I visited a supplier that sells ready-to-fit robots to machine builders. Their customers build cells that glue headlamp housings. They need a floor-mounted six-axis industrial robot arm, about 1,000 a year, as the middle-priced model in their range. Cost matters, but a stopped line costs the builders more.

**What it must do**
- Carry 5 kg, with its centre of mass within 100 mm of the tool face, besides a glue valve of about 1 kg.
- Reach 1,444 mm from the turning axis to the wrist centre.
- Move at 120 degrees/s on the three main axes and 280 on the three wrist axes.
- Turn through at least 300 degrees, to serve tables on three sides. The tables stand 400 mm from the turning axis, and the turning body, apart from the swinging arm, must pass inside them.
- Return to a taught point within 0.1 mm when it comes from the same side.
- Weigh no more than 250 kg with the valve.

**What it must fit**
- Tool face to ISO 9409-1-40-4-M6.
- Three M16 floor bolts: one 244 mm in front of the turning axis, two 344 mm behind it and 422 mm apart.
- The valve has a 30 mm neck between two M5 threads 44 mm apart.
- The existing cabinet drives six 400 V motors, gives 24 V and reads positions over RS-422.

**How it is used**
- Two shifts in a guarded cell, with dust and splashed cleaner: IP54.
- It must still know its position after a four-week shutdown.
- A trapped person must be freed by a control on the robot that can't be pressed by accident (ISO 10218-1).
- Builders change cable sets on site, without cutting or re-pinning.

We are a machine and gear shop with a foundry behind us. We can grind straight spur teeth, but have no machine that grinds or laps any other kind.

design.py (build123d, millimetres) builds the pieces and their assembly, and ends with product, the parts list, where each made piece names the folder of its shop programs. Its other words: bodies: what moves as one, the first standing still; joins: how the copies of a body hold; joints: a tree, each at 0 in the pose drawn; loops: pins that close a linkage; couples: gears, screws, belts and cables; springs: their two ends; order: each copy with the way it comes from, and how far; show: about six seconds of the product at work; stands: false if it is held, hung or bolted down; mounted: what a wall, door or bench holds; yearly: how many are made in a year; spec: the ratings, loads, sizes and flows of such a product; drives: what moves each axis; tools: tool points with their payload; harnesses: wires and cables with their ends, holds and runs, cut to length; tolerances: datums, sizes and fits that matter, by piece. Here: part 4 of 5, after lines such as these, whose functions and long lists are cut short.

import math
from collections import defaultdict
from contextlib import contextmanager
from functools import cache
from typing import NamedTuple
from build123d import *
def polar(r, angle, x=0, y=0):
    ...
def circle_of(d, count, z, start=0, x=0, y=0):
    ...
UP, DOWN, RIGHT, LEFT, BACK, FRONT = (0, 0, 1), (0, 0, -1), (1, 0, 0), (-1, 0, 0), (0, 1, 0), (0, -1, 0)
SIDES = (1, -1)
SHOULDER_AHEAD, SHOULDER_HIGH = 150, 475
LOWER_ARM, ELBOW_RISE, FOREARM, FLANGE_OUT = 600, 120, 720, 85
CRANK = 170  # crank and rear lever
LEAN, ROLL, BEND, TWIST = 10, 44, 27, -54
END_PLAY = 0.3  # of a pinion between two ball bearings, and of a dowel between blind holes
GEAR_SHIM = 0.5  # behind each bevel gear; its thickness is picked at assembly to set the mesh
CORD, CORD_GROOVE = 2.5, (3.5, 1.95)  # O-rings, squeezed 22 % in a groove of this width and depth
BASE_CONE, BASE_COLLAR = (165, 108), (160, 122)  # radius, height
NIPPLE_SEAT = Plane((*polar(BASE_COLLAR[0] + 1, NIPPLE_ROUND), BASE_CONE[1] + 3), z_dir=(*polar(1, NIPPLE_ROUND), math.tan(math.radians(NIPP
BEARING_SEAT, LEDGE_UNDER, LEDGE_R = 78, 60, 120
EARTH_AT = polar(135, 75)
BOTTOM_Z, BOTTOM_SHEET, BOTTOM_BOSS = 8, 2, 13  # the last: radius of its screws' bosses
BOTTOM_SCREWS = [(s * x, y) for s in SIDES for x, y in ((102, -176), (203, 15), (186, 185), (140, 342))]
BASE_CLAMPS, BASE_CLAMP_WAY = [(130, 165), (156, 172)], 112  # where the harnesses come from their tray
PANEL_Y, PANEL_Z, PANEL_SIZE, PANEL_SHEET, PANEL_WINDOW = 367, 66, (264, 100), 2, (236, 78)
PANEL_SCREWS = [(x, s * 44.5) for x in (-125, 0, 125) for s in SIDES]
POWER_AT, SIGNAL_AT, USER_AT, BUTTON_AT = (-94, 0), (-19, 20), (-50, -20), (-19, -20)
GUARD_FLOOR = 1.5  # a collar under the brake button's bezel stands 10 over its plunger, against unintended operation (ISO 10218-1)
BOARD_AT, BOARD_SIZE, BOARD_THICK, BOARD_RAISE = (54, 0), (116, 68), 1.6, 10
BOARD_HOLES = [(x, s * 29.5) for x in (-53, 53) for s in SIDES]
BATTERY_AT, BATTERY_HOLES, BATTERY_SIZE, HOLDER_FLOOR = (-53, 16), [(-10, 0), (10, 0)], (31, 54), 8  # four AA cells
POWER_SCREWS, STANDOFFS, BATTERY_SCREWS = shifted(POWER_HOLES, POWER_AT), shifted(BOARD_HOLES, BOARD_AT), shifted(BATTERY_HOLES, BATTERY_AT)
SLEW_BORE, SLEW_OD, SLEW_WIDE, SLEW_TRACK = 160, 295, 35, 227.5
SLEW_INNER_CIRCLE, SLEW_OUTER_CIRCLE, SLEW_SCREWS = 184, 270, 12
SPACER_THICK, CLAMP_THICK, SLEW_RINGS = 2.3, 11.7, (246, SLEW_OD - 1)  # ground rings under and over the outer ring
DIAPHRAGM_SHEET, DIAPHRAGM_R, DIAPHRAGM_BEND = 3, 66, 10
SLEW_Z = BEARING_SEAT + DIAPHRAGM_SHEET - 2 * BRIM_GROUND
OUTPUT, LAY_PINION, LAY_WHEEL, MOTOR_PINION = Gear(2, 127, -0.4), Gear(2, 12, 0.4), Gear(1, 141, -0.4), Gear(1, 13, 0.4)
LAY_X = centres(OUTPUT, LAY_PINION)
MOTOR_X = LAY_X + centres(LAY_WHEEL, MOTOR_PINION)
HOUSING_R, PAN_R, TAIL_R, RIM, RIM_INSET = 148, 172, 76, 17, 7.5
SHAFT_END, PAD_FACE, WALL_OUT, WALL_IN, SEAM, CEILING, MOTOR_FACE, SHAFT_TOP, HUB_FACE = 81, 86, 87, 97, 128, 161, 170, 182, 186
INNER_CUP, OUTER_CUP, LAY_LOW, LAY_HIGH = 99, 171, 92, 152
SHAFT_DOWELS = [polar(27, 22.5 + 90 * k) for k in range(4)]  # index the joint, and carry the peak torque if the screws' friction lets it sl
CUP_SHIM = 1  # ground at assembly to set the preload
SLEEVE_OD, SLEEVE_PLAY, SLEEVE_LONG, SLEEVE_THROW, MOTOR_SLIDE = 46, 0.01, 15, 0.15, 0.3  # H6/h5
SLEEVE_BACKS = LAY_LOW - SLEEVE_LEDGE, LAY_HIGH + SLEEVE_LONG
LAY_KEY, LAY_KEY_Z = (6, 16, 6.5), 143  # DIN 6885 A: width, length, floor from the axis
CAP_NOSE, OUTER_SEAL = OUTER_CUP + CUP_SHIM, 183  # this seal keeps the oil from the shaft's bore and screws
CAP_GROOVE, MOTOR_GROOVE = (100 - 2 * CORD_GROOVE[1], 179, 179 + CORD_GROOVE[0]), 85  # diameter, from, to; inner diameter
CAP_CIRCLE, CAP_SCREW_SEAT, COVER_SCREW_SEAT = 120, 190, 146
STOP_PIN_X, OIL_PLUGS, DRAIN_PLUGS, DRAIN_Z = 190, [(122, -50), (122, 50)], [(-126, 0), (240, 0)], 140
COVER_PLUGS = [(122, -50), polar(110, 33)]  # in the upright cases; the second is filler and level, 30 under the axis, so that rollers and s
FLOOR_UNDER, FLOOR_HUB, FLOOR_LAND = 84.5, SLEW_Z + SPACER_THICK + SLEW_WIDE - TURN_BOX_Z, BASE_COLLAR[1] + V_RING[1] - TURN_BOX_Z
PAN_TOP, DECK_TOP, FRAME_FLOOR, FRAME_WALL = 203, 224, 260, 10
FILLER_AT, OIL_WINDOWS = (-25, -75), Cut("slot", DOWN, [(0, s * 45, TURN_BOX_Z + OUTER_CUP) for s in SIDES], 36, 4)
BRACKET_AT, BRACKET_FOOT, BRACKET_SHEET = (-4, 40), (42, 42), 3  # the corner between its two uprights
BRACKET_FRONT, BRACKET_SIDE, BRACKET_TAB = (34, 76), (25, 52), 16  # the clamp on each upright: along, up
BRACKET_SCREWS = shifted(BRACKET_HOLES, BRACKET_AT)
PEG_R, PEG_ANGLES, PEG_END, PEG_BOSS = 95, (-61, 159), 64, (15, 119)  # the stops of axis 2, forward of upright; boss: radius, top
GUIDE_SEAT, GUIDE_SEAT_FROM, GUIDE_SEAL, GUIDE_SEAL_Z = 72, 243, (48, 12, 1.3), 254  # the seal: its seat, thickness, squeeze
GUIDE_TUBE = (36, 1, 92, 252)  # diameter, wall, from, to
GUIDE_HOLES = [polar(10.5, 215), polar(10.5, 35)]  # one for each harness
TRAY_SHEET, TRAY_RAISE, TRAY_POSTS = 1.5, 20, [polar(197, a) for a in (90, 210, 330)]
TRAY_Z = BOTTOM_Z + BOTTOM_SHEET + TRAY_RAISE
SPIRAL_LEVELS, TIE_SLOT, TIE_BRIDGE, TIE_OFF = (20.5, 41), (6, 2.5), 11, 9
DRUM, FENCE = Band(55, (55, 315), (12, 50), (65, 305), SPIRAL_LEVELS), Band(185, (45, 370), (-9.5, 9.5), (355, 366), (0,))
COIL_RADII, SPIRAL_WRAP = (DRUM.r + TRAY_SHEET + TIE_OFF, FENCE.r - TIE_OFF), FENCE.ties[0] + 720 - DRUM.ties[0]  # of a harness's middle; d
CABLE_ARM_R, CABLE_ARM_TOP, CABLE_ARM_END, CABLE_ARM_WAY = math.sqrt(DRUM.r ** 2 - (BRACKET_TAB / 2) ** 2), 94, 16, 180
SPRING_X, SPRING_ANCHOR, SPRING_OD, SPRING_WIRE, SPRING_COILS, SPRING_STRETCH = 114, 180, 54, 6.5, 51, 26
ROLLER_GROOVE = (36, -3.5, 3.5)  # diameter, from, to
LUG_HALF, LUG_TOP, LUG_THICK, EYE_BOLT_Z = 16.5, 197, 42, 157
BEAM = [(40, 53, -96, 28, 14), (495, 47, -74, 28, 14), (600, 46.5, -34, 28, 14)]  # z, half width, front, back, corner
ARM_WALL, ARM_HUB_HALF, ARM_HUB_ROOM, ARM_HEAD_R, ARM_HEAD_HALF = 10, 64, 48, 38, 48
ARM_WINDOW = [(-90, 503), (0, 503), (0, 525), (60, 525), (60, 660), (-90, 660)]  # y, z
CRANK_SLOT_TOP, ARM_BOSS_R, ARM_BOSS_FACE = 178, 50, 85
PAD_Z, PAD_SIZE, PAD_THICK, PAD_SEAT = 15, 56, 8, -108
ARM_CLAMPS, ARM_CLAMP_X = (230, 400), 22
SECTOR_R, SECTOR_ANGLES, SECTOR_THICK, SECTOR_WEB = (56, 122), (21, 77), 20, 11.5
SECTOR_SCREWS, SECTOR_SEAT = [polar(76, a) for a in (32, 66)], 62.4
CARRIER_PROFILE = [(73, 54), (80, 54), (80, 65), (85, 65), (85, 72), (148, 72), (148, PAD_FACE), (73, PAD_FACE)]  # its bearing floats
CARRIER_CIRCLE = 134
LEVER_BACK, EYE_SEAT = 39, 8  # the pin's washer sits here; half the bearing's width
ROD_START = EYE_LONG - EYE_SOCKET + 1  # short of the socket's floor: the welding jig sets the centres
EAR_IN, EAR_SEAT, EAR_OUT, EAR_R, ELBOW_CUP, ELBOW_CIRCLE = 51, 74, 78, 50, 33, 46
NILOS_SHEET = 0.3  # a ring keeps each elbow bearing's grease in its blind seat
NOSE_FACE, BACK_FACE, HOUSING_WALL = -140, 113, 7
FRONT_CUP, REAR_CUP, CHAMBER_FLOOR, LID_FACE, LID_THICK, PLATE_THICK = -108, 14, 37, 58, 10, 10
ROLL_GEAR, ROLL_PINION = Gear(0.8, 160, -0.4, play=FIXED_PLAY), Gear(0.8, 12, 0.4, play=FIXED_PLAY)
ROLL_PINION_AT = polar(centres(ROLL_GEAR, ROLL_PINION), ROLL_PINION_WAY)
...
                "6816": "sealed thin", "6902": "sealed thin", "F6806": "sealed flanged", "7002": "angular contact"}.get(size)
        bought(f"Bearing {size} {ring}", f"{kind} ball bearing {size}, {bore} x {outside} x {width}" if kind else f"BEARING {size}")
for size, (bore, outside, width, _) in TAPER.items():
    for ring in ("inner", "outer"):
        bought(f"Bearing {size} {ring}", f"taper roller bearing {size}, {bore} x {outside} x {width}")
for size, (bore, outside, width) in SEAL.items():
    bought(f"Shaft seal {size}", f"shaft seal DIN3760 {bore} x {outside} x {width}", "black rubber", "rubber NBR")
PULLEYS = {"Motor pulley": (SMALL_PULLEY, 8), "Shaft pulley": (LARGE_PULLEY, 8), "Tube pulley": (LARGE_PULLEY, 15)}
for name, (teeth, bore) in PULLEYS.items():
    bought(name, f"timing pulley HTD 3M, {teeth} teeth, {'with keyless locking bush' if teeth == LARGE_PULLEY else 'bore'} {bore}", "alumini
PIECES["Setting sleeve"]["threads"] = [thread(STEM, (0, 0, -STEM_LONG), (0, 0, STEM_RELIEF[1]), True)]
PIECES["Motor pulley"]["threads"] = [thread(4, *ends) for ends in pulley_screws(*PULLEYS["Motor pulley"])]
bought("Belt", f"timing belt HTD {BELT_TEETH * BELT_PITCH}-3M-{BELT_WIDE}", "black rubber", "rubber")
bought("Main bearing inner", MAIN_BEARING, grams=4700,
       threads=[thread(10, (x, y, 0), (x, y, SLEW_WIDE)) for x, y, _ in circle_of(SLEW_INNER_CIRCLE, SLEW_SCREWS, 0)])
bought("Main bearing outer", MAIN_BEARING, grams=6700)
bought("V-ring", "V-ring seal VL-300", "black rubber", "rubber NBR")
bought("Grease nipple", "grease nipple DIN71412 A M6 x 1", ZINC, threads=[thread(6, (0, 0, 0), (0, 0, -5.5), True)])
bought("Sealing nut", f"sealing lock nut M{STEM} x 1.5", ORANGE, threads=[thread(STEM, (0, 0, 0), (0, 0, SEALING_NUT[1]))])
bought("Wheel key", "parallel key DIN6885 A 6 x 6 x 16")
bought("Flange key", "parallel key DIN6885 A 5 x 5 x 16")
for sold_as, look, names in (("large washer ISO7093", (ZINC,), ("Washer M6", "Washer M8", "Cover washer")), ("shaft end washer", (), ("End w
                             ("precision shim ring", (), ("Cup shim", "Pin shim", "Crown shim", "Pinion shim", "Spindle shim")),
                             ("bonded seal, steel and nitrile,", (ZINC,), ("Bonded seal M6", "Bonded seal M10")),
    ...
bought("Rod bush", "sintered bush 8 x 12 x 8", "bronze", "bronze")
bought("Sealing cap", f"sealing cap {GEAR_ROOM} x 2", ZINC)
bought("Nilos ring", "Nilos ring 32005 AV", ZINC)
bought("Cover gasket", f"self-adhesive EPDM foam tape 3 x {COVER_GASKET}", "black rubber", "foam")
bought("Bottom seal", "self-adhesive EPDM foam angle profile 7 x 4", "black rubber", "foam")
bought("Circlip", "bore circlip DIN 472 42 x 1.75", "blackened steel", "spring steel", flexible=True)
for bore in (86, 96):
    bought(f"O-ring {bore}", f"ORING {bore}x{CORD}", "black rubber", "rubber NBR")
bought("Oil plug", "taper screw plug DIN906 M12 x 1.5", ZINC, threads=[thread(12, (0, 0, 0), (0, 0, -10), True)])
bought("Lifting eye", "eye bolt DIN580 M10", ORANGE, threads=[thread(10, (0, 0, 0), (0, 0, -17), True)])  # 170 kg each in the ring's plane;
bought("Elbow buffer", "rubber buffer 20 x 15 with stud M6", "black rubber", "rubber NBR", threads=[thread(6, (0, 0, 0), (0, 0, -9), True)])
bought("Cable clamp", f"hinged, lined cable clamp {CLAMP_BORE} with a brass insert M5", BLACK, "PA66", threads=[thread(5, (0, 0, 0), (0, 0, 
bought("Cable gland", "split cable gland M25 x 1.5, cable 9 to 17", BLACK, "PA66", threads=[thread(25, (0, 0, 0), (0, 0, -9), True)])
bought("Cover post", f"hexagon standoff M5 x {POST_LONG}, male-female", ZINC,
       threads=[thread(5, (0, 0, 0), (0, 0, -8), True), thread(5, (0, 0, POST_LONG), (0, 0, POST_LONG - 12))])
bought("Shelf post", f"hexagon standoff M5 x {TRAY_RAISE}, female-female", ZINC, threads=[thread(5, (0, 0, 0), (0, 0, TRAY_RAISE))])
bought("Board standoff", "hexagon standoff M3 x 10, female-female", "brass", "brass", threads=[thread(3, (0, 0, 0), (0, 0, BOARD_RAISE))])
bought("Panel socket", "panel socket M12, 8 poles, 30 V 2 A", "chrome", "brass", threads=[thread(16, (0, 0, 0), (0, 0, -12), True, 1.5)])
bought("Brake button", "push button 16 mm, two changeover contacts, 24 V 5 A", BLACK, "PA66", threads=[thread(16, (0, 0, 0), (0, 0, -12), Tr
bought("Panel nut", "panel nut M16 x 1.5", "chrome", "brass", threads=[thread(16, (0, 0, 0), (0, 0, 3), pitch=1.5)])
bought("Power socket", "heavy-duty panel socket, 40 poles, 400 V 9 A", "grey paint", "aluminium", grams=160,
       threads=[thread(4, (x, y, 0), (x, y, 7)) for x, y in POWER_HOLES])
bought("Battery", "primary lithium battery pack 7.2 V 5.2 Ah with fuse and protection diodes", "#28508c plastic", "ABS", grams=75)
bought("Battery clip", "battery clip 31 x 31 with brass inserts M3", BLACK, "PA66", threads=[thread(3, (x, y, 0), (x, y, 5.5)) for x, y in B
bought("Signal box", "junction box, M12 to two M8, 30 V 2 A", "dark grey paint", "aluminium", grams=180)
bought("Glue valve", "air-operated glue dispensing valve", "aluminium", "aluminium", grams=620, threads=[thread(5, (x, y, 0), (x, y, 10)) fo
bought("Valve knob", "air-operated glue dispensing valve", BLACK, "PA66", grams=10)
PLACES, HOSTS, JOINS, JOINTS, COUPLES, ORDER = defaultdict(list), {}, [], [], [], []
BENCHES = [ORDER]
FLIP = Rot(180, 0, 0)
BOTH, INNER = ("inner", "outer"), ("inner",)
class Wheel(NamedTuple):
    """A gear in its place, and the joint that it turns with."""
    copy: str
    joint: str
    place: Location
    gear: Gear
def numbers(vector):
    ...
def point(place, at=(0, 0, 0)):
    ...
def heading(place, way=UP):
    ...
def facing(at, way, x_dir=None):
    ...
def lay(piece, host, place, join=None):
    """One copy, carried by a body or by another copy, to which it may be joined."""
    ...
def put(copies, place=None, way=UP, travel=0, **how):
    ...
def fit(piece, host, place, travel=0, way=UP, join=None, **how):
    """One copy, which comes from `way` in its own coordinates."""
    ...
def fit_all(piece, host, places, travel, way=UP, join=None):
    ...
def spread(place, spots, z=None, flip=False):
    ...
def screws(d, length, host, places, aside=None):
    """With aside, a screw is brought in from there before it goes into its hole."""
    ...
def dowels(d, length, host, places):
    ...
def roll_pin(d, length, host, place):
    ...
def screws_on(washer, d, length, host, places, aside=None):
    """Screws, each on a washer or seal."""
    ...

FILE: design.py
def set_screws(host, place, holes, travel=40):
    """A set screw in each hole (mouth, far end)."""
    PIECES["Set screw"] = {"bought": "ISO4026 M4x5"}
    for mouth, end in holes:
        fit("Set screw", host, place * facing(mouth, Vector(mouth) - end), travel)


def bearing(size, shaft, housing, place, travel=40, way=UP, tight=("outer",), **how):
    """A ring that isn't tight is a push fit, located by shoulders."""
    rings = [lay(f"Bearing {size} {ring}", host, place, "press" if ring in tight else None) for ring, host in zip(BOTH, (shaft, housing))]
    put(rings, place, way, travel, **how)


@contextmanager
def bench(name, place=None, travel=0, way=UP, **how):
    """What is fitted inside is built aside, and put in as one."""
    BENCHES.append([])
    yield
    steps = BENCHES.pop()
    ORDER.append({"group": name, "steps": steps})
    put([f"@{name}"], place, way, travel, **how)


def hinge(name, on, moves, place, way=UP, **more):
    JOINTS.append({"name": name, "type": "hinge", "on": on, "moves": moves, "at": point(place), "axis": heading(place, way), **more})
    return name


def contact(wheel, place, gear):
    """Where two gears touch: the teeth of each from its +x to there, and +1 if they turn the same way about their own z."""
    axes = [Vector(heading(p)) for p in (wheel.place, place)]
    spot = (wheel.place.position + place.position) / 2 + (axes[0] * gear.teeth + axes[1] * wheel.gear.teeth) * bool(gear.mate)
    local = [Plane(p).to_local_coords(spot) for p in (wheel.place, place)]
    teeth = [math.atan2(p.Y, p.X) / (2 * math.pi) * g.teeth for p, g in zip(local, (wheel.gear, gear))]
    return *teeth, math.copysign(1, axes[0].cross(spot - wheel.place.position).dot(axes[1].cross(spot - place.position)))


def meshing(wheel, place, gear):
    """The place, turned by less than half a tooth so that a gear there meshes with the wheel."""
    a, b, sense = contact(wheel, place, gear)
    return place * Rot(0, 0, ((b - sense * a) % 1 - 0.5) * 360 / gear.teeth)


def couple(follower, driver, sense=1):
    ratio = sense * contact(driver, follower.place, follower.gear)[2] * driver.gear.teeth / follower.gear.teeth
    COUPLES.append({"follows": follower.joint, "drive": driver.joint, "ratio": ratio, "between": [follower.copy, driver.copy]})


def motor(kind, axis, body, place, rotor_place, travel=0):
    parts = [lay(f"{kind} motor {part}", body, place) for part in ("case", "stator", "brake", "resolver")]
    rotor = lay(f"{kind} motor rotor", hinge(f"rotor {axis}", body, f"rotor {axis}", place * Pos(0, 0, 8)), rotor_place)
    put([*parts, rotor], place, UP, travel)
    return rotor

class Gearbox:
    """One of the three like gear trains, between the wall that its shaft leaves by and the lid that carries its motor."""

    def __init__(self, axis, box, output, wall, lid):
        self.axis, self.box, self.wall, self.lid = axis, box.location, wall, lid
        self.output = Wheel(f"Output gear-{axis}", "crank" if axis == 3 else f"axis {axis}", output, OUTPUT)
        self.pinion = Wheel(f"Pinion shaft-{axis}", f"pinion {axis}", meshing(self.output, self.on_pinion(0), LAY_PINION), LAY_PINION)
        self.wheel = self.pinion._replace(copy=f"First wheel-{axis}", gear=LAY_WHEEL)

    def at(self, x, z):
        return self.box * Pos(x, 0, z)

    def on_pinion(self, z):
        return self.box * Pos(LAY_X, SLEEVE_THROW, z)

    def fit_wall(self):
        fit("Eccentric sleeve", self.wall, self.at(LAY_X, SLEEVE_BACKS[0]), 45)
        fit("Shaft seal 68", self.wall, self.at(0, WALL_OUT + 1), 45, join="press")
        fit("Bearing 32914 outer", self.wall, self.at(0, INNER_CUP), 40, join="press")

    def fit_outer_seal(self, host):
        fit("Shaft seal 68", host, self.at(0, OUTER_SEAL) * FLIP, 90, join="press")

    def fit_lid(self):
        fit("Setting sleeve", self.lid, self.at(LAY_X, SLEEVE_BACKS[1]) * Rot(0, 180, 0), 80)
        fit("Bearing 32914 outer", self.lid, self.at(0, OUTER_CUP) * FLIP, 80, join="press" if self.axis == 1 else None)

    def fit_gears(self, output_body, way):
        """Both cones are pressed onto the output gear on the bench; it goes into its cups together with the pinion shaft, in mesh."""
        place, body = self.pinion.place, self.pinion.joint
        hinge(body, "frame", body, self.on_pinion(SEAM))
        with bench(f"gears {self.axis}", self.box, 110, way):
            fit("Output gear", output_body, self.output.place)
            for cone in (self.at(0, OUTER_CUP) * FLIP, self.at(0, INNER_CUP)):
                fit("Bearing 32914 inner", self.output.copy, cone, 45, DOWN, "press")
            dowels(6, 20, self.output.copy, spread(self.output.place, SHAFT_DOWELS, SHAFT_END + 10, True))
            with bench(body, self.box, 80, RIGHT):
                shaft = fit("Pinion shaft", body, place)
                fit("Wheel key", shaft, place * Pos(0, 0, LAY_KEY_Z), 10, RIGHT)
                fit("First wheel", shaft, place, 32, join="press")
                bearing("6203", shaft, self.wall, self.on_pinion(LAY_LOW), 15, DOWN, INNER)
                bearing("6203", shaft, self.lid, self.on_pinion(LAY_HIGH), 15, UP, INNER)

    def screw_output(self):
        screws(8, 120, self.output.copy, spread(self.output.place, OUTPUT_CUTS["screw holes"].spots))

    def set_mesh(self):
        """The rod is sealed into the stem with retaining compound."""
        fit("Setting rod", f"Setting sleeve-{self.axis}", self.at(LAY_X, 0), 100, join="glue")
        fit("Sealing nut", "frame", self.at(LAY_X, MOTOR_FACE), 25)

    def fit_motor(self, plugs, turn=0):
        place, pinion = self.at(MOTOR_X, MOTOR_FACE) * Rot(0, 0, turn), meshing(self.wheel, self.at(MOTOR_X, MOTOR_FACE), MOTOR_PINION)
        fit("O-ring 86", "frame", place * Pos(0, 0, -CORD_GROOVE[1] / 2), 10)
        rotor = motor("Main", self.axis, "frame", place, pinion, 40)
        screws(6, 20, "frame", spread(place, circle_of(MAIN_MOTOR.circle, 4, MOTOR_FLANGE, 45)))
        fit_all("Oil plug", "frame", spread(self.box, plugs, CEILING + 8), 16)
        couple(self.pinion, self.output, -1 if self.axis == 1 else 1)  # the gear of axis 1 stands still
        couple(Wheel(rotor, f"rotor {self.axis}", pinion, MOTOR_PINION), self.wheel)


def spring_roller(pin, place, washer, d, length):
    """A roller on its bearing; the place's z points to the pin's free end."""
    with bench(f"roller on {pin}", place, 20):
        roller = fit("Spring roller", pin, place * FLIP)
        bearing("6002", pin, roller, place * Pos(0, 0, -4.5), 15)
    screws_on(washer, d, length, pin, [place * Pos(0, 0, 4.5)])


def rod_pin(lever, place):
    """Pressed in, and drawn up to its shoulder from behind."""
    screws_on("Pin washer", 8, 20, fit("Rod pin", lever, place, 30, DOWN, "press"), [place * Pos(0, 0, LEVER_BACK)])


def clamp(host, place, wall, length, *way_out):
    """A cable clamp, screwed on from behind its wall."""
    copy = fit("Cable clamp", host, place, path=[heading(place, move) for move in way_out]) if way_out else fit("Cable clamp", host, place, 10)
    screws(5, length, host, [place * Pos(0, 0, -wall) * FLIP])
    return copy


# ---- The links' frames
SHOULDER = Pos(0, -SHOULDER_AHEAD, SHOULDER_HIGH)
ARM = SHOULDER * Rot(-LEAN, 0, 0)
ELBOW = Pos((ARM * Pos(0, 0, LOWER_ARM)).position)
ELBOW_PINS = [ELBOW * facing((0, 0, 0), (s, 0, 0), BACK) for s in SIDES]
CRANK_HUB = SHOULDER * facing((0, 0, 0), LEFT, BACK)
ROD_ENDS = [joint * facing((0, CRANK, 0), LEFT, (0, *polar(s, 90 - LEAN))) for joint, s in ((SHOULDER, 1), (ELBOW, -1))]
UPPER = ELBOW * facing((0, 0, ELBOW_RISE), BACK, RIGHT)
TUBE = UPPER * Rot(0, 0, -ROLL)
WRIST = ELBOW * Pos(0, -FOREARM, ELBOW_RISE) * Rot(0, -ROLL, 0)
WRIST_SHAFTS = TUBE * Pos(0, 0, -FOREARM)
TILT = WRIST * Rot(90 - BEND, 0, 0)
SPRING_ENDS = {s: (SHOULDER * Pos(s * SPRING_X, 0, SPRING_ANCHOR), ELBOW * Pos(s * SPRING_X, 0, 0)) for s in SIDES}

hinge("axis 1", "base", "frame", Pos(0, 0, SLEW_Z + SLEW_WIDE / 2), range=[-170, 170])
hinge("axis 2", "frame", "lower arm", SHOULDER, RIGHT, range=[LEAN - 70, LEAN + 70])
hinge("axis 3", "lower arm", "upper arm", ELBOW, RIGHT, range=[-65 - LEAN, 70 - LEAN])  # between the arms; crank and rod drive it
hinge("crank", "frame", "crank", CRANK_HUB * Pos(0, 0, SEAM))
hinge("rod", "crank", "rod", ROD_ENDS[0])
hinge("axis 4", "upper arm", "arm tube", UPPER, range=[ROLL - 150, ROLL + 150])
hinge("axis 5", "arm tube", "tilt", WRIST, RIGHT, range=[BEND - 115, BEND + 115])
hinge("axis 6", "tilt", "flange", TILT * Pos(0, 0, SPINDLE_BEARINGS[1]), range=[-300 - TWIST, 300 - TWIST])

# ---- Axis 1: the gears go into the frame from below
fit("Base", "base", Pos())
fit("Grease nipple", "base", NIPPLE_SEAT.location, 10)
turn_box = Gearbox(1, TURN_BOX, TURN_BOX.location, "Gear floor-1", "Frame-1")
with bench("turning frame", Pos(), 130):
    fit("Frame", "frame", Pos())
    turn_box.fit_outer_seal("Frame-1")
    fit("Cup shim", "frame", turn_box.at(0, OUTER_CUP), 90, DOWN)
    turn_box.fit_lid()
    turn_box.fit_gears("base", DOWN)
    dowels(6, 16, "Frame-1", spread(turn_box.box, rim_dowels(PAN_R), WALL_IN + 8, True))
    with bench("gear floor", Pos(), 50, DOWN):
        fit("Gear floor", "frame", turn_box.box)
        turn_box.fit_wall()
        fit_all("Oil plug", "frame", spread(turn_box.box, DRAIN_PLUGS, FLOOR_UNDER, True), 16)
        fit("Stop pin", "Gear floor-1", turn_box.at(STOP_PIN_X, 0), 30, DOWN, "press")
        fit("V-ring", fit("Clamp ring", "base", turn_box.at(0, FLOOR_HUB), 30, DOWN), Pos(0, 0, BASE_COLLAR[1]), 30, DOWN, "press")
        put([lay(f"Main bearing {ring}", body, Pos(0, 0, SLEW_Z + SPACER_THICK)) for ring, body in (("inner", "frame"), ("outer", "base"))], Pos(), DOWN, 20)
        screws_on("Bonded seal M10", 10, 40, "frame", spread(turn_box.box, FLOOR_CUTS["main bearing holes"].spots))
    screws(6, 25, "frame", spread(turn_box.box, rim_spots(PAN_R), FLOOR_UNDER + 1.5, True))
    fit("Spacer ring", "base", Pos(0, 0, SLEW_Z), 20, DOWN)
    fit("Diaphragm", "base", Pos(), 60, DOWN)
    fit("Nut ring", "base", turn_box.at(0, SHAFT_END - DIAPHRAGM_SHEET - 20), 60, DOWN)
    turn_box.screw_output()
    with bench("cable guide", Pos(), 180):
        fit("Guide tube", fit("Guide hub", "Frame-1", Pos(), join="press"), Pos(), 15, DOWN, "weld")
    CABLE_ARM = Rot(0, 0, CABLE_ARM_WAY)
    with bench("cable arm", Pos(), 40, DOWN):
        fit("Cable arm", fit("Guide collar", "frame", Pos()), CABLE_ARM, 10, DOWN, "weld")
        fit("Cable drum", "Cable arm-1", Pos(), 45, DOWN, "weld")
    set_screws("frame", Pos(), [(cut.spots[0], Vector(cut.spots[0]) - cut.way) for cut in GUIDE_COLLAR_CUTS], 10)
screws(10, 70, "base", spread(Pos(), circle_of(SLEW_OUTER_CIRCLE, SLEW_SCREWS, LEDGE_UNDER + 1.5), flip=True))
EARTH_SCREW, = screws(5, 10, "base", spread(Pos(), [EARTH_AT], LEDGE_UNDER + 0.5, True))  # on the earth wire's ring
CABLE_BRACKET = Pos(*BRACKET_AT, FRAME_FLOOR)
with bench("cable bracket", Pos(), 40):
    fit("Cable bracket", "frame", CABLE_BRACKET)
    FRAME_HOLDS = [clamp("frame", CABLE_BRACKET * place, BRACKET_SHEET, 10)
                   for place in (facing((0, *BRACKET_SIDE), LEFT, BACK), facing((BRACKET_FRONT[0], 0, BRACKET_FRONT[1]), FRONT, UP))]
screws(6, 12, "frame", spread(Pos(), BRACKET_SCREWS, FRAME_FLOOR + BRACKET_SHEET))
fit("Guide seal", "Guide hub-1", Pos(0, 0, GUIDE_SEAL_Z), 20, join="press")
turn_box.set_mesh()
turn_box.fit_motor(OIL_PLUGS, 90)
fit("Oil plug", "frame", Pos(*FILLER_AT, FRAME_FLOOR), 16)

# ---- Axes 2 and 3: the lower arm with the crank in it is lowered between the gear housings
shoulder_boxes = {1: Gearbox(2, SHOULDER_BOX[1], ARM * Plane.YZ.location, "Frame-1", "Right cover-1"), -1: Gearbox(3, SHOULDER_BOX[-1], CRANK_HUB, "Frame-1", "Left cover-1")}
PEGS = spread(shoulder_boxes[1].box, PEGS_AT, PEG_END)
for peg, place in zip(dowels(16, 50, "Frame-1", PEGS), PEGS):
    fit("Damper bush", peg, place, 25, DOWN, "press")
with bench("lower arm", ARM, 300):
    fit("Lower arm", "lower arm", ARM)
    ARM_HOLDS = [clamp("lower arm", ARM * facing((ARM_CLAMP_X, BEAM[0][3] - ARM_WALL, z), FRONT, UP), ARM_WALL - 2, 16, (0, 0, 15), (opening - z, 0, 0), (0, 0, out))
                 for z, opening, out in zip(ARM_CLAMPS, (CRANK_SLOT_TOP - 30, ARM_WINDOW[0][1] + 27), (-100, 100))]
    with bench("crank", path=[[45, 0, 0], [0, 150, 0]]):
        fit("Crank", "crank", CRANK_HUB)
        rod_pin("Crank-1", ROD_ENDS[0])
    bearing("6816", "Bearing carrier-1", "Lower arm-1", shoulder_boxes[-1].at(0, CARRIER_PROFILE[0][1]))
    fit("Bearing carrier", "frame", shoulder_boxes[-1].box, 40)
    for n, place in enumerate(ELBOW_PINS, 1):
        bearing("32005", f"Elbow pin-{n}", "Lower arm-1", place * Pos(0, 0, ELBOW_CUP))
        fit("Nilos ring", "upper arm", place * Pos(0, 0, ARM_HEAD_HALF), 10)
    fit("Elbow buffer", "lower arm", ARM * facing(ARM_CUTS["buffer thread"].spots[0], BACK), 15)
    ARM_EARTH_SCREW, = screws(5, 10, "lower arm", [ARM * facing(ARM_CUTS["earth thread"].spots[0], BACK, UP) * Pos(0, 0, 1)])  # on the earth wire's ring
    sector, pad = ARM * facing((SECTOR_SEAT, 0, 0), RIGHT, UP), ARM * facing((0, PAD_SEAT, PAD_Z), FRONT, RIGHT)
    fit("Stop sector", "lower arm", sector, 30)
    screws(8, 25, "lower arm", spread(sector, SECTOR_SCREWS, SECTOR_WEB))
    fit("Damper pad", "lower arm", pad, 20)
    fit("Pad sleeve", "lower arm", pad, 20)
    screws_on("Washer M6", 6, 20, "lower arm", [pad * Pos(0, 0, RINGS["Pad sleeve"][2])])
for side, body, cover in ((1, "lower arm", "Right cover"), (-1, "crank", "Left cover")):
    gearbox = shoulder_boxes[side]
    lug = gearbox.box * Rot(0, 0, side * UPRIGHT)
    if side < 0:  # the carrier is clamped where the arm, now fast on its shaft, has put it
        screws_on("Bonded seal M6", 6, 20, "frame", spread(gearbox.box, circle_of(CARRIER_CIRCLE, 6, WALL_IN - 1.5)))
    gearbox.fit_wall()
    gearbox.fit_gears(body, UP)
    gearbox.screw_output()
    dowels(6, 16, "Frame-1", spread(gearbox.box, rim_dowels(HOUSING_R), SEAM - 8))
    with bench(cover.lower(), gearbox.box, 70):
        fit(cover, "frame", gearbox.box)
        gearbox.fit_lid()
        spring_roller(fit("Spring pin", gearbox.lid, lug * Pos(SPRING_ANCHOR, 0), 20, DOWN), lug * Pos(SPRING_ANCHOR, 0, SPRING_X) * FLIP, "Roller washer", 8, 35)
        fit("Lifting eye", "frame", lug * facing((LUG_TOP, 0, EYE_BOLT_Z), RIGHT, UP), 20)
    screws(6, 30, "frame", spread(gearbox.box, rim_spots(HOUSING_R), COVER_SCREW_SEAT))
    fit("Oil plug", "frame", gearbox.at(MOTOR_X, DRAIN_Z) * Rot(0, 0, side * UPRIGHT) * facing((1 - TAIL_R, 0, 0), LEFT), 14)
    fit("Cup shim", "frame", gearbox.at(0, OUTER_CUP), 30)
    with bench(f"hub cap {gearbox.axis}", gearbox.box, 30):
        gearbox.fit_outer_seal(fit("Hub cap", "frame", gearbox.box))
        fit("O-ring 96", "frame", gearbox.at(0, sum(CAP_GROOVE[1:]) / 2), 15, DOWN)
    screws(5, 12, "frame", spread(gearbox.box, circle_of(CAP_CIRCLE, 6, CAP_SCREW_SEAT)))
    gearbox.set_mesh()
    gearbox.fit_motor([(x, side * y) for x, y in COVER_PLUGS])

# ---- The wrist's two gear trains; the pinions on drive tube and drive rod stand tooth to tooth, so that the wrist slides on
crown_5 = Wheel("Crown gear-1", "axis 5", TILT * facing((SECONDARY_X, 0, 0), RIGHT, UP), CROWN)
bevel_5 = Wheel("Bevel pinion-1", "bevel 5", meshing(crown_5, WRIST_SHAFTS * Pos(SECONDARY_X, 0), BEVEL), BEVEL)
wheel_5 = Wheel("Wrist wheel-1", "bevel 5", bevel_5.place * Pos(0, 0, WHEEL_PIN) * FLIP, WRIST_WHEEL)
tube_pinion = Wheel("Tube pinion-1", "drive tube", meshing(wheel_5, WRIST_SHAFTS, SHAFT_PINION), SHAFT_PINION)
rod_pinion = Wheel("Rod pinion-1", "drive rod", tube_pinion.place, SHAFT_PINION)
wheel_6 = Wheel("Wrist wheel-2", "bevel 6", meshing(rod_pinion, WRIST_SHAFTS * Pos(-SECONDARY_X, 0, WHEEL_PIN), WRIST_WHEEL), WRIST_WHEEL)
bevel_6 = Wheel("Bevel pinion-2", "bevel 6", wheel_6.place * Pos(0, 0, -WHEEL_PIN), BEVEL)
spindle = Wheel("Flange spindle-1", "axis 6", TILT * Rot(0, 0, TWIST), MITRE)
idler = meshing(spindle, TILT * facing((0, 0, 0), LEFT, UP), MITRE)
crown_6 = Wheel("Crown gear-2", "idler", meshing(bevel_6, idler * Pos(0, 0, SECONDARY_X), CROWN), CROWN)
mitre = Wheel("Mitre gear-1", "idler", crown_6.place * Pos(0, 0, -SECONDARY_X), MITRE)
FLANGE = meshing(mitre, spindle.place, MITRE)
for wheel, body, z in ((bevel_5, "arm tube", BEVEL_BEARINGS[0]), (bevel_6, "arm tube", BEVEL_BEARINGS[0]), (tube_pinion, "arm tube", TUBE_PINION_BEARING),
                       (rod_pinion, "arm tube", TUBE_PINION_BEARING), (mitre, "tilt", TILT_HALF)):
    hinge(wheel.joint, body, wheel.joint, wheel.place * Pos(0, 0, z))
# Bevel pinion 6 turns with axis 5 too, and motors 5 and 6 with axis 4; a couple names one driver
for follower, driver in ((bevel_5, crown_5), (mitre, spindle), (bevel_6, crown_6), (rod_pinion, wheel_6)):
    couple(follower, driver)
couple(tube_pinion, wheel_5, -1)  # this wheel sits the other way round on its shaft

# ---- Upper arm, with the drives of axes 4 to 6
roll_gear = Wheel("Roll gear-1", "axis 4", TUBE * Rot(0, 0, 45), ROLL_GEAR)
roll_pinion = Wheel("Roll pinion-1", "pinion 4", meshing(roll_gear, UPPER * Pos(*ROLL_PINION_AT), ROLL_PINION), ROLL_PINION)
hinge("pinion 4", "upper arm", "pinion 4", roll_pinion.place * Pos(0, 0, LID_FACE))
couple(roll_pinion, roll_gear)
belt_places = {axis: UPPER * Pos(*at, z) * Rot(0, 0, way) for axis, (at, way, z) in BELTS.items()}


def large_pulley(axis, piece, shaft):
    place = belt_places[axis] * (FLIP if axis == 6 else Pos()) * Pos(0, 0, -PULLEY_MIDDLE)
    return fit(piece, shaft, place, 60, DOWN if axis == 6 else UP, "press")  # its bush is drawn tight by its own screws


def lay_belt(axis, body, pulley):
    belt = fit("Belt", "upper arm", belt_places[axis], in_place="threaded")
    COUPLES.append({"follows": f"rotor {axis}", "drive": body, "between": [f"Motor pulley-{axis - 3}", pulley], "belt": belt})


with bench("upper arm", ARM, 200):
    fit("Elbow housing", "upper arm", UPPER)
    rod_pin("Elbow housing-1", ROD_ENDS[1])
    fit_all("Elbow buffer", "upper arm", [UPPER * facing(at, BACK) for at in FOLD_BUFFERS], 15)
    bearing("32914", "Arm tube-1", "Elbow housing-1", UPPER * Pos(0, 0, FRONT_CUP) * FLIP, tight=BOTH)
    fit("Shaft seal 80", "Elbow housing-1", UPPER * Pos(0, 0, NOSE_FACE + 1), 20, DOWN, "press")
    with bench("arm tube", TUBE, 190, DOWN):
        fit("Seal sleeve", fit("Arm tube", "arm tube", roll_gear.place), TUBE, 190, join="press")
    fit("Shaft support", "Arm tube-1", TUBE, 60, DOWN, "press")
    fit("Cup shim", "upper arm", UPPER * Pos(0, 0, REAR_CUP - CUP_SHIM), 110)
    bearing("32914", "Arm tube-1", "Elbow housing-1", UPPER * Pos(0, 0, REAR_CUP), 110, tight=BOTH)
    bearing("608", roll_pinion.copy, "Elbow housing-1", roll_pinion.place * Pos(0, 0, CHAMBER_FLOOR - 7), 90)
    fit("Roll gear", "arm tube", roll_gear.place, 90)
    screws(5, 30, "arm tube", spread(roll_gear.place, ROLL_GEAR_CUTS["screw holes"].spots))
    bearing("6902", "Drive tube-1", roll_gear.copy, TUBE * Pos(0, 0, 61), 60)
    dowels(6, 16, "Elbow housing-1", spread(UPPER, LID_DOWELS, LID_FACE - 8))
    with bench("gear lid", UPPER, 90):  # the pinion takes its pulley here, while its lower end is free to stand on
        fit("Gear lid", "upper arm", UPPER)
        fit("Shaft seal 35", "Gear lid-1", UPPER * Pos(0, 0, LID_FACE + 8) * FLIP, 15, join="press")
        bearing("608", roll_pinion.copy, "Gear lid-1", roll_pinion.place * Pos(0, 0, LID_FACE + 1 + END_PLAY), 15, DOWN)
        fit("Roll pinion", "pinion 4", roll_pinion.place, 35, DOWN)
        large_pulley(4, "Shaft pulley", roll_pinion.copy)
    screws(6, 20, "upper arm", spread(UPPER, LID_SCREWS, LID_FACE + LID_THICK))
    with bench("drive tube", TUBE, 720, DOWN):
        fit("Tube pinion", "drive tube", tube_pinion.place)
        fit("Rod bush", tube_pinion.copy, tube_pinion.place * Pos(0, 0, NOSE_BUSH_Z), 35, join="press")
        bearing("6805", tube_pinion.copy, "Shaft support-1", tube_pinion.place * Pos(0, 0, TUBE_PINION_BEARING), tight=INNER)
        fit("Drive tube", "drive tube", TUBE, 25)
        set_screws("drive tube", tube_pinion.place, [(cut.spots[0], (0, 0, TUBE_PINION_SCREW)) for cut in TUBE_PINION_CUTS.values()])
    fit("Rod bush", "Drive tube-1", TUBE * Pos(0, 0, TAIL_BUSH_Z), 40, join="press")  # once the tail has passed its bearing, with the pinion on a mandrel
    with bench("drive rod", TUBE, 750, DOWN):
        fit("Drive rod", "drive rod", rod_pinion.place * Pos(0, 0, FOREARM))
        fit("Rod pinion", "drive rod", rod_pinion.place, 25, DOWN)
        roll_pin(2.5, 12, rod_pinion.copy, rod_pinion.place * Pos(0, 0, ROD_PINION_PIN))
    fit("Pulley spacer", "drive tube", TUBE * Pos(0, 0, 68), 60)  # the pulley is locked 0.35 off it on a feeler gauge: when warm, the arm tube outgrows the drive tube
    lay_belt(4, "pinion 4", "Shaft pulley-1")
    for axis, piece, body, shaft, washer in ((5, "Tube pulley", "drive tube", "Drive tube-1", 6.1), (6, "Shaft pulley", "drive rod", "Drive rod-1", PULLEY_MIDDLE + 0.1)):
        pulley = large_pulley(axis, piece, shaft)
        fit("Thrust washer", "drive rod", belt_places[axis] * Pos(0, 0, washer), 40)  # the drive rod's pulley runs between two washers, picked at assembly for 0.4 of end play
        lay_belt(axis, body, pulley)
    dowels(6, 16, "Elbow housing-1", spread(UPPER, PLATE_DOWELS, BACK_FACE - HOUSING_CUTS["plate dowel holes"].depth))
    with bench("motor plate", UPPER, 60):
        bearing("608", "Drive rod-1", fit("Motor plate", "upper arm", UPPER), UPPER * Pos(0, 0, BACK_FACE), 15, DOWN)
        fit("Cable chute", "Motor plate-1", UPPER, 20, DOWN, "glue")
        fit("Cover gasket", "Motor plate-1", UPPER * Pos(0, 0, PLATE_BACK - REBATE_DEEP), 10, join="glue")
    screws(5, 16, "upper arm", spread(UPPER, PLATE_SCREWS, PLATE_BACK - 5.5))
    fit("Cable gland", "upper arm", UPPER * Pos(*GLAND_AT, PLATE_BACK) * Rot(0, 0, 30), 15)
    for axis, at in WRIST_MOTORS_AT.items():
        place, pulley = UPPER * Pos(*at, PLATE_BACK), belt_places[axis] * Pos(BELT_CENTRES, 0, PULLEY_MIDDLE) * FLIP * Rot(0, 0, 180 / SMALL_PULLEY)
        with bench(f"motor {axis}", path=[heading(belt_places[axis], (-BELT_SLACK, 0, 0)), heading(place, (0, 0, 50))]):
            motor("Wrist", axis, "upper arm", place, place)
            fit("Motor pulley", f"rotor {axis}", pulley, 40)
            set_screws(f"rotor {axis}", pulley, pulley_screws(*PULLEYS["Motor pulley"]))
        screws(4, 18, "upper arm", spread(UPPER, WRIST_MOTOR_SCREWS[axis], PLATE_BACK + 8))
    fit_all("Cover post", "upper arm", spread(UPPER, POSTS, PLATE_BACK), 15)

# ---- Elbow, rod and springs
for place in ELBOW_PINS:
    fit("Pin shim", "upper arm", place * Pos(0, 0, ARM_HEAD_HALF + NILOS_SHEET), 90, LEFT)  # ground at assembly to set the preload
    pin = fit("Elbow pin", "upper arm", place, 60)
    screws(5, 16, "upper arm", spread(place, ELBOW_PIN_CUTS["screw holes"].spots))
    spring_roller(pin, place * Pos(0, 0, SPRING_X), "Washer M6", 6, 12)
with bench("rod", path=[[23, 0, 0], [0, 150, 0]]):
    fit("Rod tube", "rod", ROD_ENDS[0] * facing((ROD_START, 0, 0), RIGHT))
    for end in ROD_ENDS:
        fit("Rod eye", "Rod tube-1", end, 25, LEFT, "weld")
    for n, end in enumerate(ROD_ENDS, 1):
        bearing("3004", f"Rod pin-{n}", f"Rod eye-{n}", end * Pos(0, 0, -EYE_SEAT), 25)
        fit("Circlip", "rod", end * Pos(0, 0, EYE_SEAT), 15)
for n, end in enumerate(ROD_ENDS, 1):
    screws_on("Washer M8", 8, 16, f"Rod pin-{n}", [end * Pos(0, 0, -EYE_SEAT) * FLIP], [0, 150, 0])
SPRINGS = []  # each hangs between a roller on the frame and one on the elbow, and is listed with the lower arm
for side, (low, high) in SPRING_ENDS.items():
    along = (high.position - low.position).normalized()
    copy = fit("Balance spring", "lower arm", facing(low.position - along * (ROLLER_GROOVE[0] + SPRING_WIRE) / 2, along, Vector(RIGHT).cross(along)), 60, RIGHT)
    SPRINGS.append({"copy": copy, "from": ["frame", point(low)], "to": ["upper arm", point(high)]})

# ---- Wrist
with bench("wrist", WRIST, 50, FRONT):
    fit("Wrist housing", "arm tube", WRIST)
    bearing("698", "Drive rod-1", "Wrist housing-1", WRIST_SHAFTS * Pos(0, 0, PILOT_BEARING))
    dowel = WRIST_CUTS["dowel hole"]
    dowels(4, 16, "Wrist housing-1", [WRIST * facing(dowel.spots[0], BACK) * Pos(0, 0, -dowel.depth)])
    for bevel in (bevel_5, bevel_6):
        with bench(bevel.joint, bevel.place, 80):
            fit("Bevel pinion", bevel.joint, bevel.place)
            fit("Pinion shim", bevel.joint, bevel.place * Pos(0, 0, BEVEL_BEARINGS[0] - GEAR_SHIM), 90)
            bearing("6900", bevel.copy, "Wrist housing-1", bevel.place * Pos(0, 0, BEVEL_BEARINGS[0]), 90, tight=INNER)
            fit("Bearing spacer", "arm tube", bevel.place, 90)
            bearing("6900", bevel.copy, "Wrist housing-1", bevel.place * Pos(0, 0, BEVEL_BEARINGS[1]), tight=INNER)
    fit("Bearing retainer", "arm tube", WRIST_SHAFTS * Pos(0, 0, SPIGOT_FACE), 30)
    screws(4, 10, "arm tube", spread(WRIST_SHAFTS, RETAINER_SCREWS, SPIGOT_FACE + RETAINER_SHEET))
    for bevel, wheel, way in ((bevel_5, wheel_5, DOWN), (bevel_6, wheel_6, UP)):
        fit("Distance sleeve", bevel.joint, bevel.place * Pos(0, 0, SPIGOT_FACE), 30)
        fit("Wrist wheel", bevel.copy, wheel.place, 30, way, "press")
        roll_pin(3, 16, wheel.copy, wheel.place)
    CHEEKS = [(crown, crown.place * Pos(0, 0, -SECONDARY_X), body) for crown, body in ((crown_5, "tilt"), (crown_6, "idler"))]
    for crown, side, body in CHEEKS:  # from inside the fork
        bearing("F6806", crown.copy, "Wrist housing-1", side * Pos(0, 0, CHEEK_BEARING), 0, path=[heading(side, (0, 0, -20)), heading(WRIST, (0, -80, 0))])
        fit("Thrust disc", body, side, path=[heading(side, (0, 0, -10)), heading(WRIST, (0, -80, 0))])
    with bench("tilt housing", WRIST, 100, FRONT):
        fit("Tilt housing", "tilt", TILT)
        bearing("7002", spindle.copy, "Tilt housing-1", TILT * Pos(0, 0, SPINDLE_BEARINGS[0]), 65, DOWN)
        with bench("flange spindle", FLANGE, 110, DOWN):
            fit("Flange spindle", "flange", FLANGE)
            fit("Spindle shim", "flange", FLANGE * Pos(0, 0, SPINDLE_BEARINGS[0] - GEAR_SHIM), 55)
        fit("Spindle spacer", "flange", TILT * Pos(0, 0, SPINDLE_BEARINGS[0] + BALL["7002"][2]), 50)  # ground at assembly to set the preload
        bearing("7002", spindle.copy, "Tilt housing-1", TILT * Pos(0, 0, SPINDLE_BEARINGS[1]))
        fit("Flange key", spindle.copy, FLANGE * Pos(0, 0, SPINDLE_KEY_Z), path=[heading(FLANGE, (4, 0, 0)), heading(FLANGE, (0, 0, 20))])
        fit("Shaft seal 26", "Tilt housing-1", TILT * Pos(0, 0, TILT_NOSE) * FLIP, 20, DOWN, "press")
        fit("Tool flange", spindle.copy, FLANGE, 25, join="press")
        screws_on("End washer", 5, 16, "flange", [FLANGE * Pos(0, 0, WASHER_SEAT)])
        with bench("mitre gear", mitre.place, 25):
            fit("Mitre gear", "idler", mitre.place)
            bearing("6806", mitre.copy, "Tilt housing-1", mitre.place * Pos(0, 0, TILT_HALF - 7))
        fit("Sealing cap", "Tilt housing-1", TILT * Pos(0, 0, SEALING_CAP_Z), 10, DOWN, "press")
        set_screws("tilt", TILT, [(Vector(TILT_GREASE_HOLE.spots[0]) - TILT_GREASE_HOLE.way, (0, 0, 0))])
    for n, (crown, side, body) in enumerate(CHEEKS, 1):
        dowels(4, 16, f"Thrust disc-{n}", spread(side, TRUNNION_DOWELS, TILT_HALF - 5))
        fit("Crown shim", body, crown.place * Pos(0, 0, CROWN_SHOULDER - GEAR_SHIM), 20)
        fit("Crown gear", body, crown.place, 30)
        screws(4, 20 if body == "tilt" else 18, body, spread(side, TRUNNION_SCREWS, CROWN_SCREW_SEAT))
        fit("Wrist cover", "Wrist housing-1", side, 10, join="press")
        set_screws("arm tube", side, [(GREASE_HOLE.spots[0], (0, 0, 0))])
for x, y, z in WRIST_SCREWS:
    screws(6, 25, "arm tube", [WRIST * facing((x, y, z), FRONT)], heading(WRIST, (x / 3, 0, z / 3)))

# ---- Covers, sockets and the board
PLATE_OUTSIDE, BOARD = PANEL.location * Pos(0, 0, PANEL_SHEET), PANEL.location * Pos(*BOARD_AT, -BOARD_RAISE) * FLIP
with bench("connector plate", PLATE_OUTSIDE, 50):
    fit("Connector plate", "base", PANEL.location)
    fit("Power socket", "base", PLATE_OUTSIDE * Pos(*POWER_AT), 30)
    screws(4, 8, "base", spread(PANEL.location, POWER_SCREWS, 0, True))
    fit_all("Panel socket", "base", spread(PLATE_OUTSIDE, (SIGNAL_AT, USER_AT), 0), 25)
    fit("Button guard", "base", PLATE_OUTSIDE * Pos(*BUTTON_AT), 10)
    fit("Brake button", "base", PLATE_OUTSIDE * Pos(*BUTTON_AT, GUARD_FLOOR), 40)
    fit_all("Panel nut", "base", spread(PANEL.location, (SIGNAL_AT, USER_AT, BUTTON_AT), 0, True), 30)
    fit_all("Board standoff", "base", spread(PANEL.location, STANDOFFS, 0, True), 10)
    BATTERY = PANEL.location * Pos(*BATTERY_AT) * FLIP
    fit("Battery clip", "base", BATTERY, 20)
    screws(3, 6, "base", spread(PLATE_OUTSIDE, STANDOFFS + BATTERY_SCREWS, 0))
    fit("Battery", "Battery clip-1", BATTERY, 45, join="clamp")
    fit("Measurement board", "base", BOARD, 20)
    screws(3, 6, "base", spread(BOARD, BOARD_HOLES, BOARD_THICK))
screws(5, 12, "base", spread(PLATE_OUTSIDE, PANEL_SCREWS, 0))
with bench("rear cover", UPPER, 190):
    fit("Rear cover", "upper arm", UPPER)
    OUTLET = UPPER * Pos(*OUTLET_AT, COVER_END)
    fit("Panel socket", "upper arm", OUTLET, 25)
    fit("Panel nut", "upper arm", OUTLET * Pos(0, 0, -COVER_WALL) * FLIP, 20)
screws_on("Cover washer", 5, 12, "upper arm", spread(UPPER, POSTS, COVER_END))
SIGNAL_BOX = UPPER * facing((-BOX_SEAT, *BOX_AT), LEFT, FRONT)
fit("Signal box", "upper arm", SIGNAL_BOX, 20)
screws(4, 25, "upper arm", [SIGNAL_BOX * Pos(x, 0, 18) for x in BOX_SCREWS])
with bench("cable tray", Pos(), 60, DOWN):  # under the upper harness, once that is coiled
    shelf = fit("Cable shelf", "base", Pos(0, 0, TRAY_Z))
    for z, way in zip(SPIRAL_LEVELS, (DOWN, UP)):
        fit("Cable fence", shelf, Pos(0, 0, z), 10, way, "weld")
    fit_all("Shelf post", "base", spread(Pos(), TRAY_POSTS, TRAY_Z, True), 10)
    screws(5, 10, "base", spread(Pos(), TRAY_POSTS, TRAY_Z + TRAY_SHEET))
with bench("bottom plate", Pos(), 60, DOWN):
    fit("Bottom seal", fit("Bottom plate", "base", Pos(0, 0, BOTTOM_Z)), Pos(0, 0, BOTTOM_Z), 10, DOWN, "glue")
    BASE_HOLDS = [clamp("base", Pos(*at, BOTTOM_Z + BOTTOM_SHEET) * Rot(0, 0, BASE_CLAMP_WAY), BOTTOM_SHEET, 10) for at in BASE_CLAMPS]
screws(5, 10, "base", spread(Pos(), BOTTOM_SCREWS + TRAY_POSTS, BOTTOM_Z, True))

# ---- Glue valve: it clears the wrist all round up to 45 degrees of axis 5; beyond, the cell's program keeps it off
VALVE = FLANGE * Pos(0, 0, ADAPTER_TOP) * ON_SHELF * Pos(*VALVE_AT, TOOL_SHEET)
with bench("tool adapter", FLANGE, 20):
    dowels(6, 16, fit("Tool adapter", "flange", FLANGE), [FLANGE * Pos(TOOL_CIRCLE / 2, 0, FLANGE_OUT + 10) * FLIP])
fit("Valve bracket", "flange", FLANGE * Pos(0, 0, ADAPTER_TOP), 10)
screws(6, 25, "flange", spread(FLANGE, circle_of(TOOL_CIRCLE, 4, ADAPTER_TOP + TOOL_SHEET, 45)))
put([lay("Glue valve", "flange", VALVE), lay("Valve knob", "flange", VALVE * facing((0, 0, -96), LEFT))], VALVE, RIGHT, 70)
screws(5, 12, "flange", spread(VALVE, VALVE_SCREWS, -TOOL_SHEET, True))

# ======================================================================== Wiring
# Rails, all from the cabinet, which holds the six drives and the stop chain that cuts them:
#   power socket: three phases to each motor in a screened cable, 400 V, 2.5 A (7 A peak) for axes 1 to 3 and 0.6 A (2 A peak) for axes 4 to 6
#     brakes, 24 V, 0.6 or 0.3 A each: the button changes them over from the cabinet's brake output to a steady 24 V, which any supply can give
#   signal socket: 24 V 0.4 A and RS-422 to the measurement board, which drives and reads resolvers and thermistors; a fused 7.2 V battery keeps it counting turns
#   user socket: 24 V 0.1 A and two signals to the box on the elbow housing
#   earth: from the power socket to each motor and its cable's screen, to the base and to the lower arm; the resolvers' screens end on the board's standoffs
# The two main harnesses are finished and tested on the bench. Their base ends carry only small plugs, which pass gland and guide tube one after the other.
LINK_NETS, USER_NETS = ["+24V", "GND", "TX+", "TX-", "RX+", "RX-"], ["USER24V", "USER1", "USER0V", "USER2"]
BASE_LENGTHS = [(48, 75, 90, 158, 1995, 300, 102), (85, 65, 80, 158, 1925, 290, 85)]  # of the two main harnesses, from the connector plate to the frame
SERVICE_LOOP, COVER_LEAD = 60, 430  # let the connector plate come out, with board and battery, and the rear cover come off its posts
BUTTON_CONTACTS = [(x, s * 3.5, -24) for s in SIDES for x in (0.5, 4.5)]  # closed and open, of each pole
CORE_COLOURS = ["white", "brown", "green", "yellow", "grey", "pink", "blue", "red", "screen"]  # DIN 47100


def resolver_nets(axis):
    """A twisted pair for each winding and one for the thermistor; the six thermistors lie in series."""
    return [*(winding + pole for winding in ("EXC", f"SIN{axis}", f"COS{axis}") for pole in "+-"), f"PTC{axis - 1}", f"PTC{axis}" if axis < 6 else "GND", "SCREEN"]


def place_of(copy):
    piece, number = copy.rsplit("-", 1)
    return PLACES[piece][int(number) - 1]


def end_on(copy, by, at, out, row=RIGHT, exit=None, **more):
    place = place_of(copy)
    return {"on": copy, "by": by, "at": point(place, at), "out": heading(place, out), "row": heading(place, row), **more} | ({"exit": heading(place, exit)} if exit else {})


def hold_in(copy, at=(0, 0, CLAMP_HIGH), along=RIGHT, **more):
    return {"by": copy, "at": point(place_of(copy), at), "along": heading(place_of(copy), along), **more}


def cable(kind, d, start, end, nets):
    return {"kind": kind, "d": d, "from": start, "to": end, "cores": [[net, str(k + 1), str(k + 1), CORE_COLOURS[k], 0.1] for k, net in enumerate(nets)]}


def motor_cores(axis):
    """Net, pin at the end of the harness's three jackets, pin at the motor, colour, amps."""
    amps, brake = (2.5, 0.6) if axis < 4 else (0.6, 0.3)
    cores = [*((f"M{axis}{phase}", colour, amps) for phase, colour in zip("UVW", ("black", "brown", "grey"))), ("PE", "green-yellow", 0), ("BRAKE0V", "blue", brake),
             ("PE", "screen", 0), (f"BRAKES{1 + axis // 4}", "red", brake)]
    return [(net, 7 * ((axis - 1) % 3) + pin, pin, colour, current) for pin, (net, colour, current) in enumerate(cores, 1)]


def core_wire(size, colour):
    return f"{size} mm2 flex 600 V {colour.replace('screen', 'white')}"


def servo_cables(axes, size, d, end=None):
    """A motor cable and a resolver cable for each axis. With end, the motor cables' jackets stop there."""
    return [*({"kind": f"6x{size} screened robot cable 600 V", "d": d, "from": "jackets", "to": end or f"motor {axis}",
               "cores": [[net, str(k), str(k if end else pin), colour, amps] for net, k, pin, colour, amps in motor_cores(axis)]} for axis in axes),
            *(cable("4x2x0.08 screened robot cable", 3.8, f"board {axis}", f"resolver {axis}", resolver_nets(axis)) for axis in axes)]


def base_wires(axes, size):
    """The motor cables' cores go on to a plug for each motor, but for the brakes' plus, which is spliced and comes from one pole of the button."""
    cores = [[net, f"jackets.{k}", "splice.1" if pin == 7 else f"power {axis}.{pin}", core_wire(size, colour), amps]
             for axis in axes for net, k, pin, colour, amps in motor_cores(axis)]
    return cores + [[cores[-1][0], "splice.1", "button.1", core_wire(0.5, "red"), round(3 * cores[-1][-1], 1)]]  # to the pole's common


def sleeved(*via):
    return {"via": list(via), "cover": "braid"}


def on_board(ref, **more):
    return {"board": "Measurement board-1", "ref": ref, **more}


def ties_on(name, copy, band, radii, z):
    return {f"{name} {k}": {"tie": copy, "at": numbers((*polar(r, a), z)), "along": numbers((*polar(1, a + 90), 0))} for k, (r, a) in enumerate(zip(radii, band.ties), 1)}


def spiral(z):
    """From the fence inward to the drum. The harness slides in grease; axis 1 only bends it."""
    inner, outer = COIL_RADII
    return [numbers((*polar(inner + (outer - inner) * a / SPIRAL_WRAP, DRUM.ties[0] + a), z)) for a in range(SPIRAL_WRAP - 35, 0, -35)]


def from_base(axes, n):
    """The ends, holds and runs of a harness from the connector plate, round the spiral and up the guide tube, to the frame."""
    ends = {"jackets": {"by": "strip", "at": [80 + 28 * n, 268, 52], "along": list(BACK)},
            "splice": {"by": "splice", "at": [50, 290 + 14 * n, 34 - 8 * n], "along": list(LEFT)},
            "button": end_on("Brake button-1", "spade 2.8", (-4, 3.5 - 7 * n, -24), DOWN)}
    for k, axis in enumerate(axes, -1):
        ends[f"power {axis}"] = end_on("Power socket-1", "Mini-Fit 2x3", (7 - 14 * n, 15 * k, -24), DOWN, BACK, keyed="coded housings")
        ends[f"board {axis}"] = on_board(f"J{axis}", keyed="numbered sleeves")
    z = SPIRAL_LEVELS[n]
    holds = {"base": hold_in(BASE_HOLDS[n], after="@bottom plate"), "frame": hold_in(FRAME_HOLDS[n]), "seal": hold_in("Guide seal-1", (*GUIDE_HOLES[n], GUIDE_SEAL[1] / 2), UP)}
    drum = ties_on("drum", "Cable drum-1", DRUM, (COIL_RADII[0], DRUM.r - TIE_OFF)[:2 - n], z)  # a second tie, inside, keeps the lower harness off the shelf's edge
    holds |= drum | ties_on("fence", f"Cable fence-{n + 1}", FENCE, [COIL_RADII[1]] * 2, z)
    tube = [numbers((0.8 * GUIDE_HOLES[n][0], 0.8 * GUIDE_HOLES[n][1], z)) for z in (GUIDE_TUBE[2], GUIDE_TUBE[3] - 30)]
    to_splice, to_button, to_base, to_fence, round_spiral, up_tube, to_frame = BASE_LENGTHS[n]
    return ends, holds, [*([f"power {axis}", 75, "jackets"] for axis in axes), ["jackets", to_splice, "splice", to_button, "button"],
                         *([f"board {axis}", 270 + 10 * k + SERVICE_LOOP, [-20, 250, 45 + 20 * n], "base"] for k, axis in enumerate(axes)),
                         sleeved("jackets", to_base + SERVICE_LOOP, "base", to_fence, "fence 2", 34, "fence 1", round_spiral, *spiral(z), "drum 1", *([] if n else [120, "drum 2"])),
                         {"via": [max(drum), up_tube, numbers((*polar(32 + 8 * n, DRUM.ties[1 - n] - 65), z + 16)), *tube, "seal"], "cover": "ties"}, sleeved("seal", to_frame, "frame")]


ends, holds, runs = from_base((1, 2, 3), 0)
BRANCHES = {  # run from the frame's clamp; the fork's place and way; way out of the angled plugs; lengths from the fork to them
    1: ([60], [-42, 118, 300], (-0.6, 0.75, -0.3), (0, 1, 0), (115, 110)),
    2: ([195, [20, 130, 322]], [120, 135, 328], (0.9, 0, -0.4), (0, 0.8, -0.6), (132, 164)),
    3: ([135], [-120, 130, 325], (-0.9, 0, -0.4), (0, -0.8, -0.6), (132, 164))}
for axis, (run, fork, along, way, lengths) in BRANCHES.items():
    holds[f"fork {axis}"] = {"at": fork, "along": numbers(Vector(along).normalized())}
    for (name, (_, z)), by in zip(MOTOR_SOCKETS.items(), ("M17 7", "M12 12")):
        ends[f"{name} {axis}"] = end_on(f"Main motor case-{axis}", by, (MOTOR_MOUTH, 0, z), RIGHT, UP, way, keyed="numbered sleeves")
    runs += [sleeved("frame", *run, f"fork {axis}"), [f"fork {axis}", lengths[0], f"motor {axis}"], [f"fork {axis}", lengths[1], f"resolver {axis}"]]
HARNESSES = [{"name": "Axes 1 to 3", "after": "@cable tray", "ends": ends, "holds": holds, "runs": runs,
              "wires": base_wires(BRANCHES, 0.5), "cables": servo_cables(BRANCHES, 0.5, 7.2)}]
ends, holds, runs = from_base((4, 5, 6), 1)
for axis, (x, y), lengths in ((4, (24, -38), (210, 265)), (5, (-4, 60), (150, 220)), (6, (4, 44), (150, 225))):
    for name, by, at, length in zip(("motor", "resolver"), ("Mini-Fit 2x4", "Micro-Fit 2x5"), WRIST_MOTOR_SOCKETS, lengths):
        ends[f"{name} {axis}"] = end_on(f"Wrist motor case-{axis - 3}", by, (*at, WRIST_MOTOR.length + 2), UP, keyed="numbered sleeves")
        via = [length, point(UPPER, (x, y + at[1], 245)), f"{name} {axis}"]
        runs.append({"via": ["tails", *via], "cover": "ties"} if name == "motor" else ["gland", *via])
HARNESSES += [{
    "name": "Axes 4 to 6", "after": "@connector plate",
    "ends": ends | {"user": end_on("Panel socket-2", "JST PH 4", (0, 0, -16), DOWN), "outlet": end_on("Panel socket-3", "JST PH 4", (0, 0, -16), DOWN),
                    "tails": {"by": "strip", "body": "upper arm", "at": point(UPPER, (*GLAND_AT, PLATE_BACK + 55)), "along": heading(UPPER)},
                    "earth": end_on("Power socket-1", "ferrule", (0, 25.5, -24), DOWN), "arm": end_on(ARM_EARTH_SCREW, "ring M5", (0, 0, -1), (0.96, 0, 0.28), UP)},
    "holds": holds | {"arm foot": hold_in(ARM_HOLDS[0]), "arm head": hold_in(ARM_HOLDS[1]), "gland": hold_in("Cable gland-1", (0, 0, 6), UP)},
    "runs": runs + [["user", 190 + SERVICE_LOOP, "base"], ["earth", 90, "jackets"], sleeved("frame", 500, point(SHOULDER, (22, 70, -55)), point(ARM, (22, -5, 50)), "arm foot"),
                    sleeved("arm foot", 171, "arm head"), ["arm head", 195, point(ARM, (26, 10, 525)), point(ARM, (18, 26, 536)), "arm"],
                    sleeved("arm head", 365, point(ELBOW, (4, 4, -10)), point(UPPER, (1, 98, 55)), "gland"), ["gland", 49, "tails"],
                    ["gland", COVER_LEAD, *(point(UPPER, at) for at in ((0, 45, 215), (25, -5, 250), (40, -50, 215), (25, -20, 160), (-30, -10, 180))), "outlet"]],
    "wires": [*base_wires(BELTS, 0.25), ["PE", "earth.1", "arm.1", core_wire(1.5, "green-yellow"), 0],
              *([net, f"tails.{k}", f"motor {axis}.{pin}", core_wire(0.25, colour), amps] for axis in BELTS for net, k, pin, colour, amps in motor_cores(axis))],
    "cables": [*servo_cables(BELTS, 0.25, 6.1, "tails"), cable("4x0.14 robot cable", 4, "user", "outlet", USER_NETS)],
}, {
    "name": "Brake release", "after": "@connector plate", "runs": [["socket", 110, "button"]],
    "ends": {"socket": end_on("Power socket-1", "ferrule", (-6, -25.5, -24), DOWN, pitch=3.5),
             "button": end_on("Brake button-1", "solder", (2.5, 0, -24), DOWN,
                              pins={str(pin): point(place_of("Brake button-1"), at) for pin, at in enumerate(BUTTON_CONTACTS, 1)})},
    "wires": [[net, f"socket.{pin}", f"button.{pin}", core_wire(0.5, colour), 1.8] for pin, (net, colour) in enumerate([("BRAKEOUT", "violet"), ("RELEASE24V", "orange")] * 2, 1)],
}, {
    "name": "Link", "after": "@connector plate", "ends": {"socket": end_on("Panel socket-1", "lead", (0, 0, -16), DOWN, pitch=1.6), "board": on_board("J7")},
    "runs": [{"via": ["socket", 90, "board"], "cover": "twisted"}],
    "wires": [[net, f"socket.{pin}", f"board.{pin}", f"AWG24 {CORE_COLOURS[pin - 1]}", 0.4] for pin, net in enumerate(LINK_NETS, 1)],
}, {
    "name": "Battery", "after": "@connector plate", "ends": {"pack": end_on("Battery-1", "lead", (BATTERY_SIZE[0] / 2, 0, 54), RIGHT, BACK), "board": on_board("J8")},
    "runs": [["pack", 70, "board"]], "wires": [["VBAT", "pack.1", "board.1", "AWG24 red", 0.2], ["GND", "pack.2", "board.2", "AWG24 black", 0.2]],
}, {
    "name": "Earth", "after": "@connector plate", "runs": [["socket", 260 + SERVICE_LOOP, "base"]], "wires": [["PE", "socket.1", "base.1", "2.5 mm2 flex green-yellow", 0]],
    "ends": {"socket": end_on("Power socket-1", "ferrule", (8, -25.5, -24), DOWN), "base": end_on(EARTH_SCREW, "ring M5", (0, 0, -1), (0, -0.98, 0.2), UP)},
}, {
    "name": "Signal box", "ends": {"outlet": end_on("Panel socket-3", "M12 8", (0, 0, 12), UP, (0.8, 0.6, 0), (-0.6, 0.8, 0)),
                                   "box": end_on("Signal box-1", "M12 8", (0, 42, 14), BACK, (0.6, 0, 0.8), (-0.8, 0, 0.6))},
    "runs": [["outlet", 320, point(UPPER, (-115, 55, 315)), point(UPPER, (-140, 100, 225)), "box"]],  # the loop leans outward, and passes over the spring when the elbow is stretched
    "cables": [cable("4x0.34 cable black", 5.5, "outlet", "box", USER_NETS)],
}]


def copies(piece, shape):
    return [place * shape for place in PLACES[piece]]


if __name__ == "__main__":
    assembly = Compound(children=[
        *copies("Base", make_base()),  # Base
        *copies("Gear floor", make_gear_floor()),  # Gear floor
        *copies("Frame", make_frame()),  # Frame
        *copies("Right cover", make_right_cover()),  # Right cover
        *copies("Left cover", make_left_cover()),  # Left cover
        *copies("Crank", make_crank()),  # Crank
        *copies("Tilt housing", make_tilt_housing()),  # Tilt housing
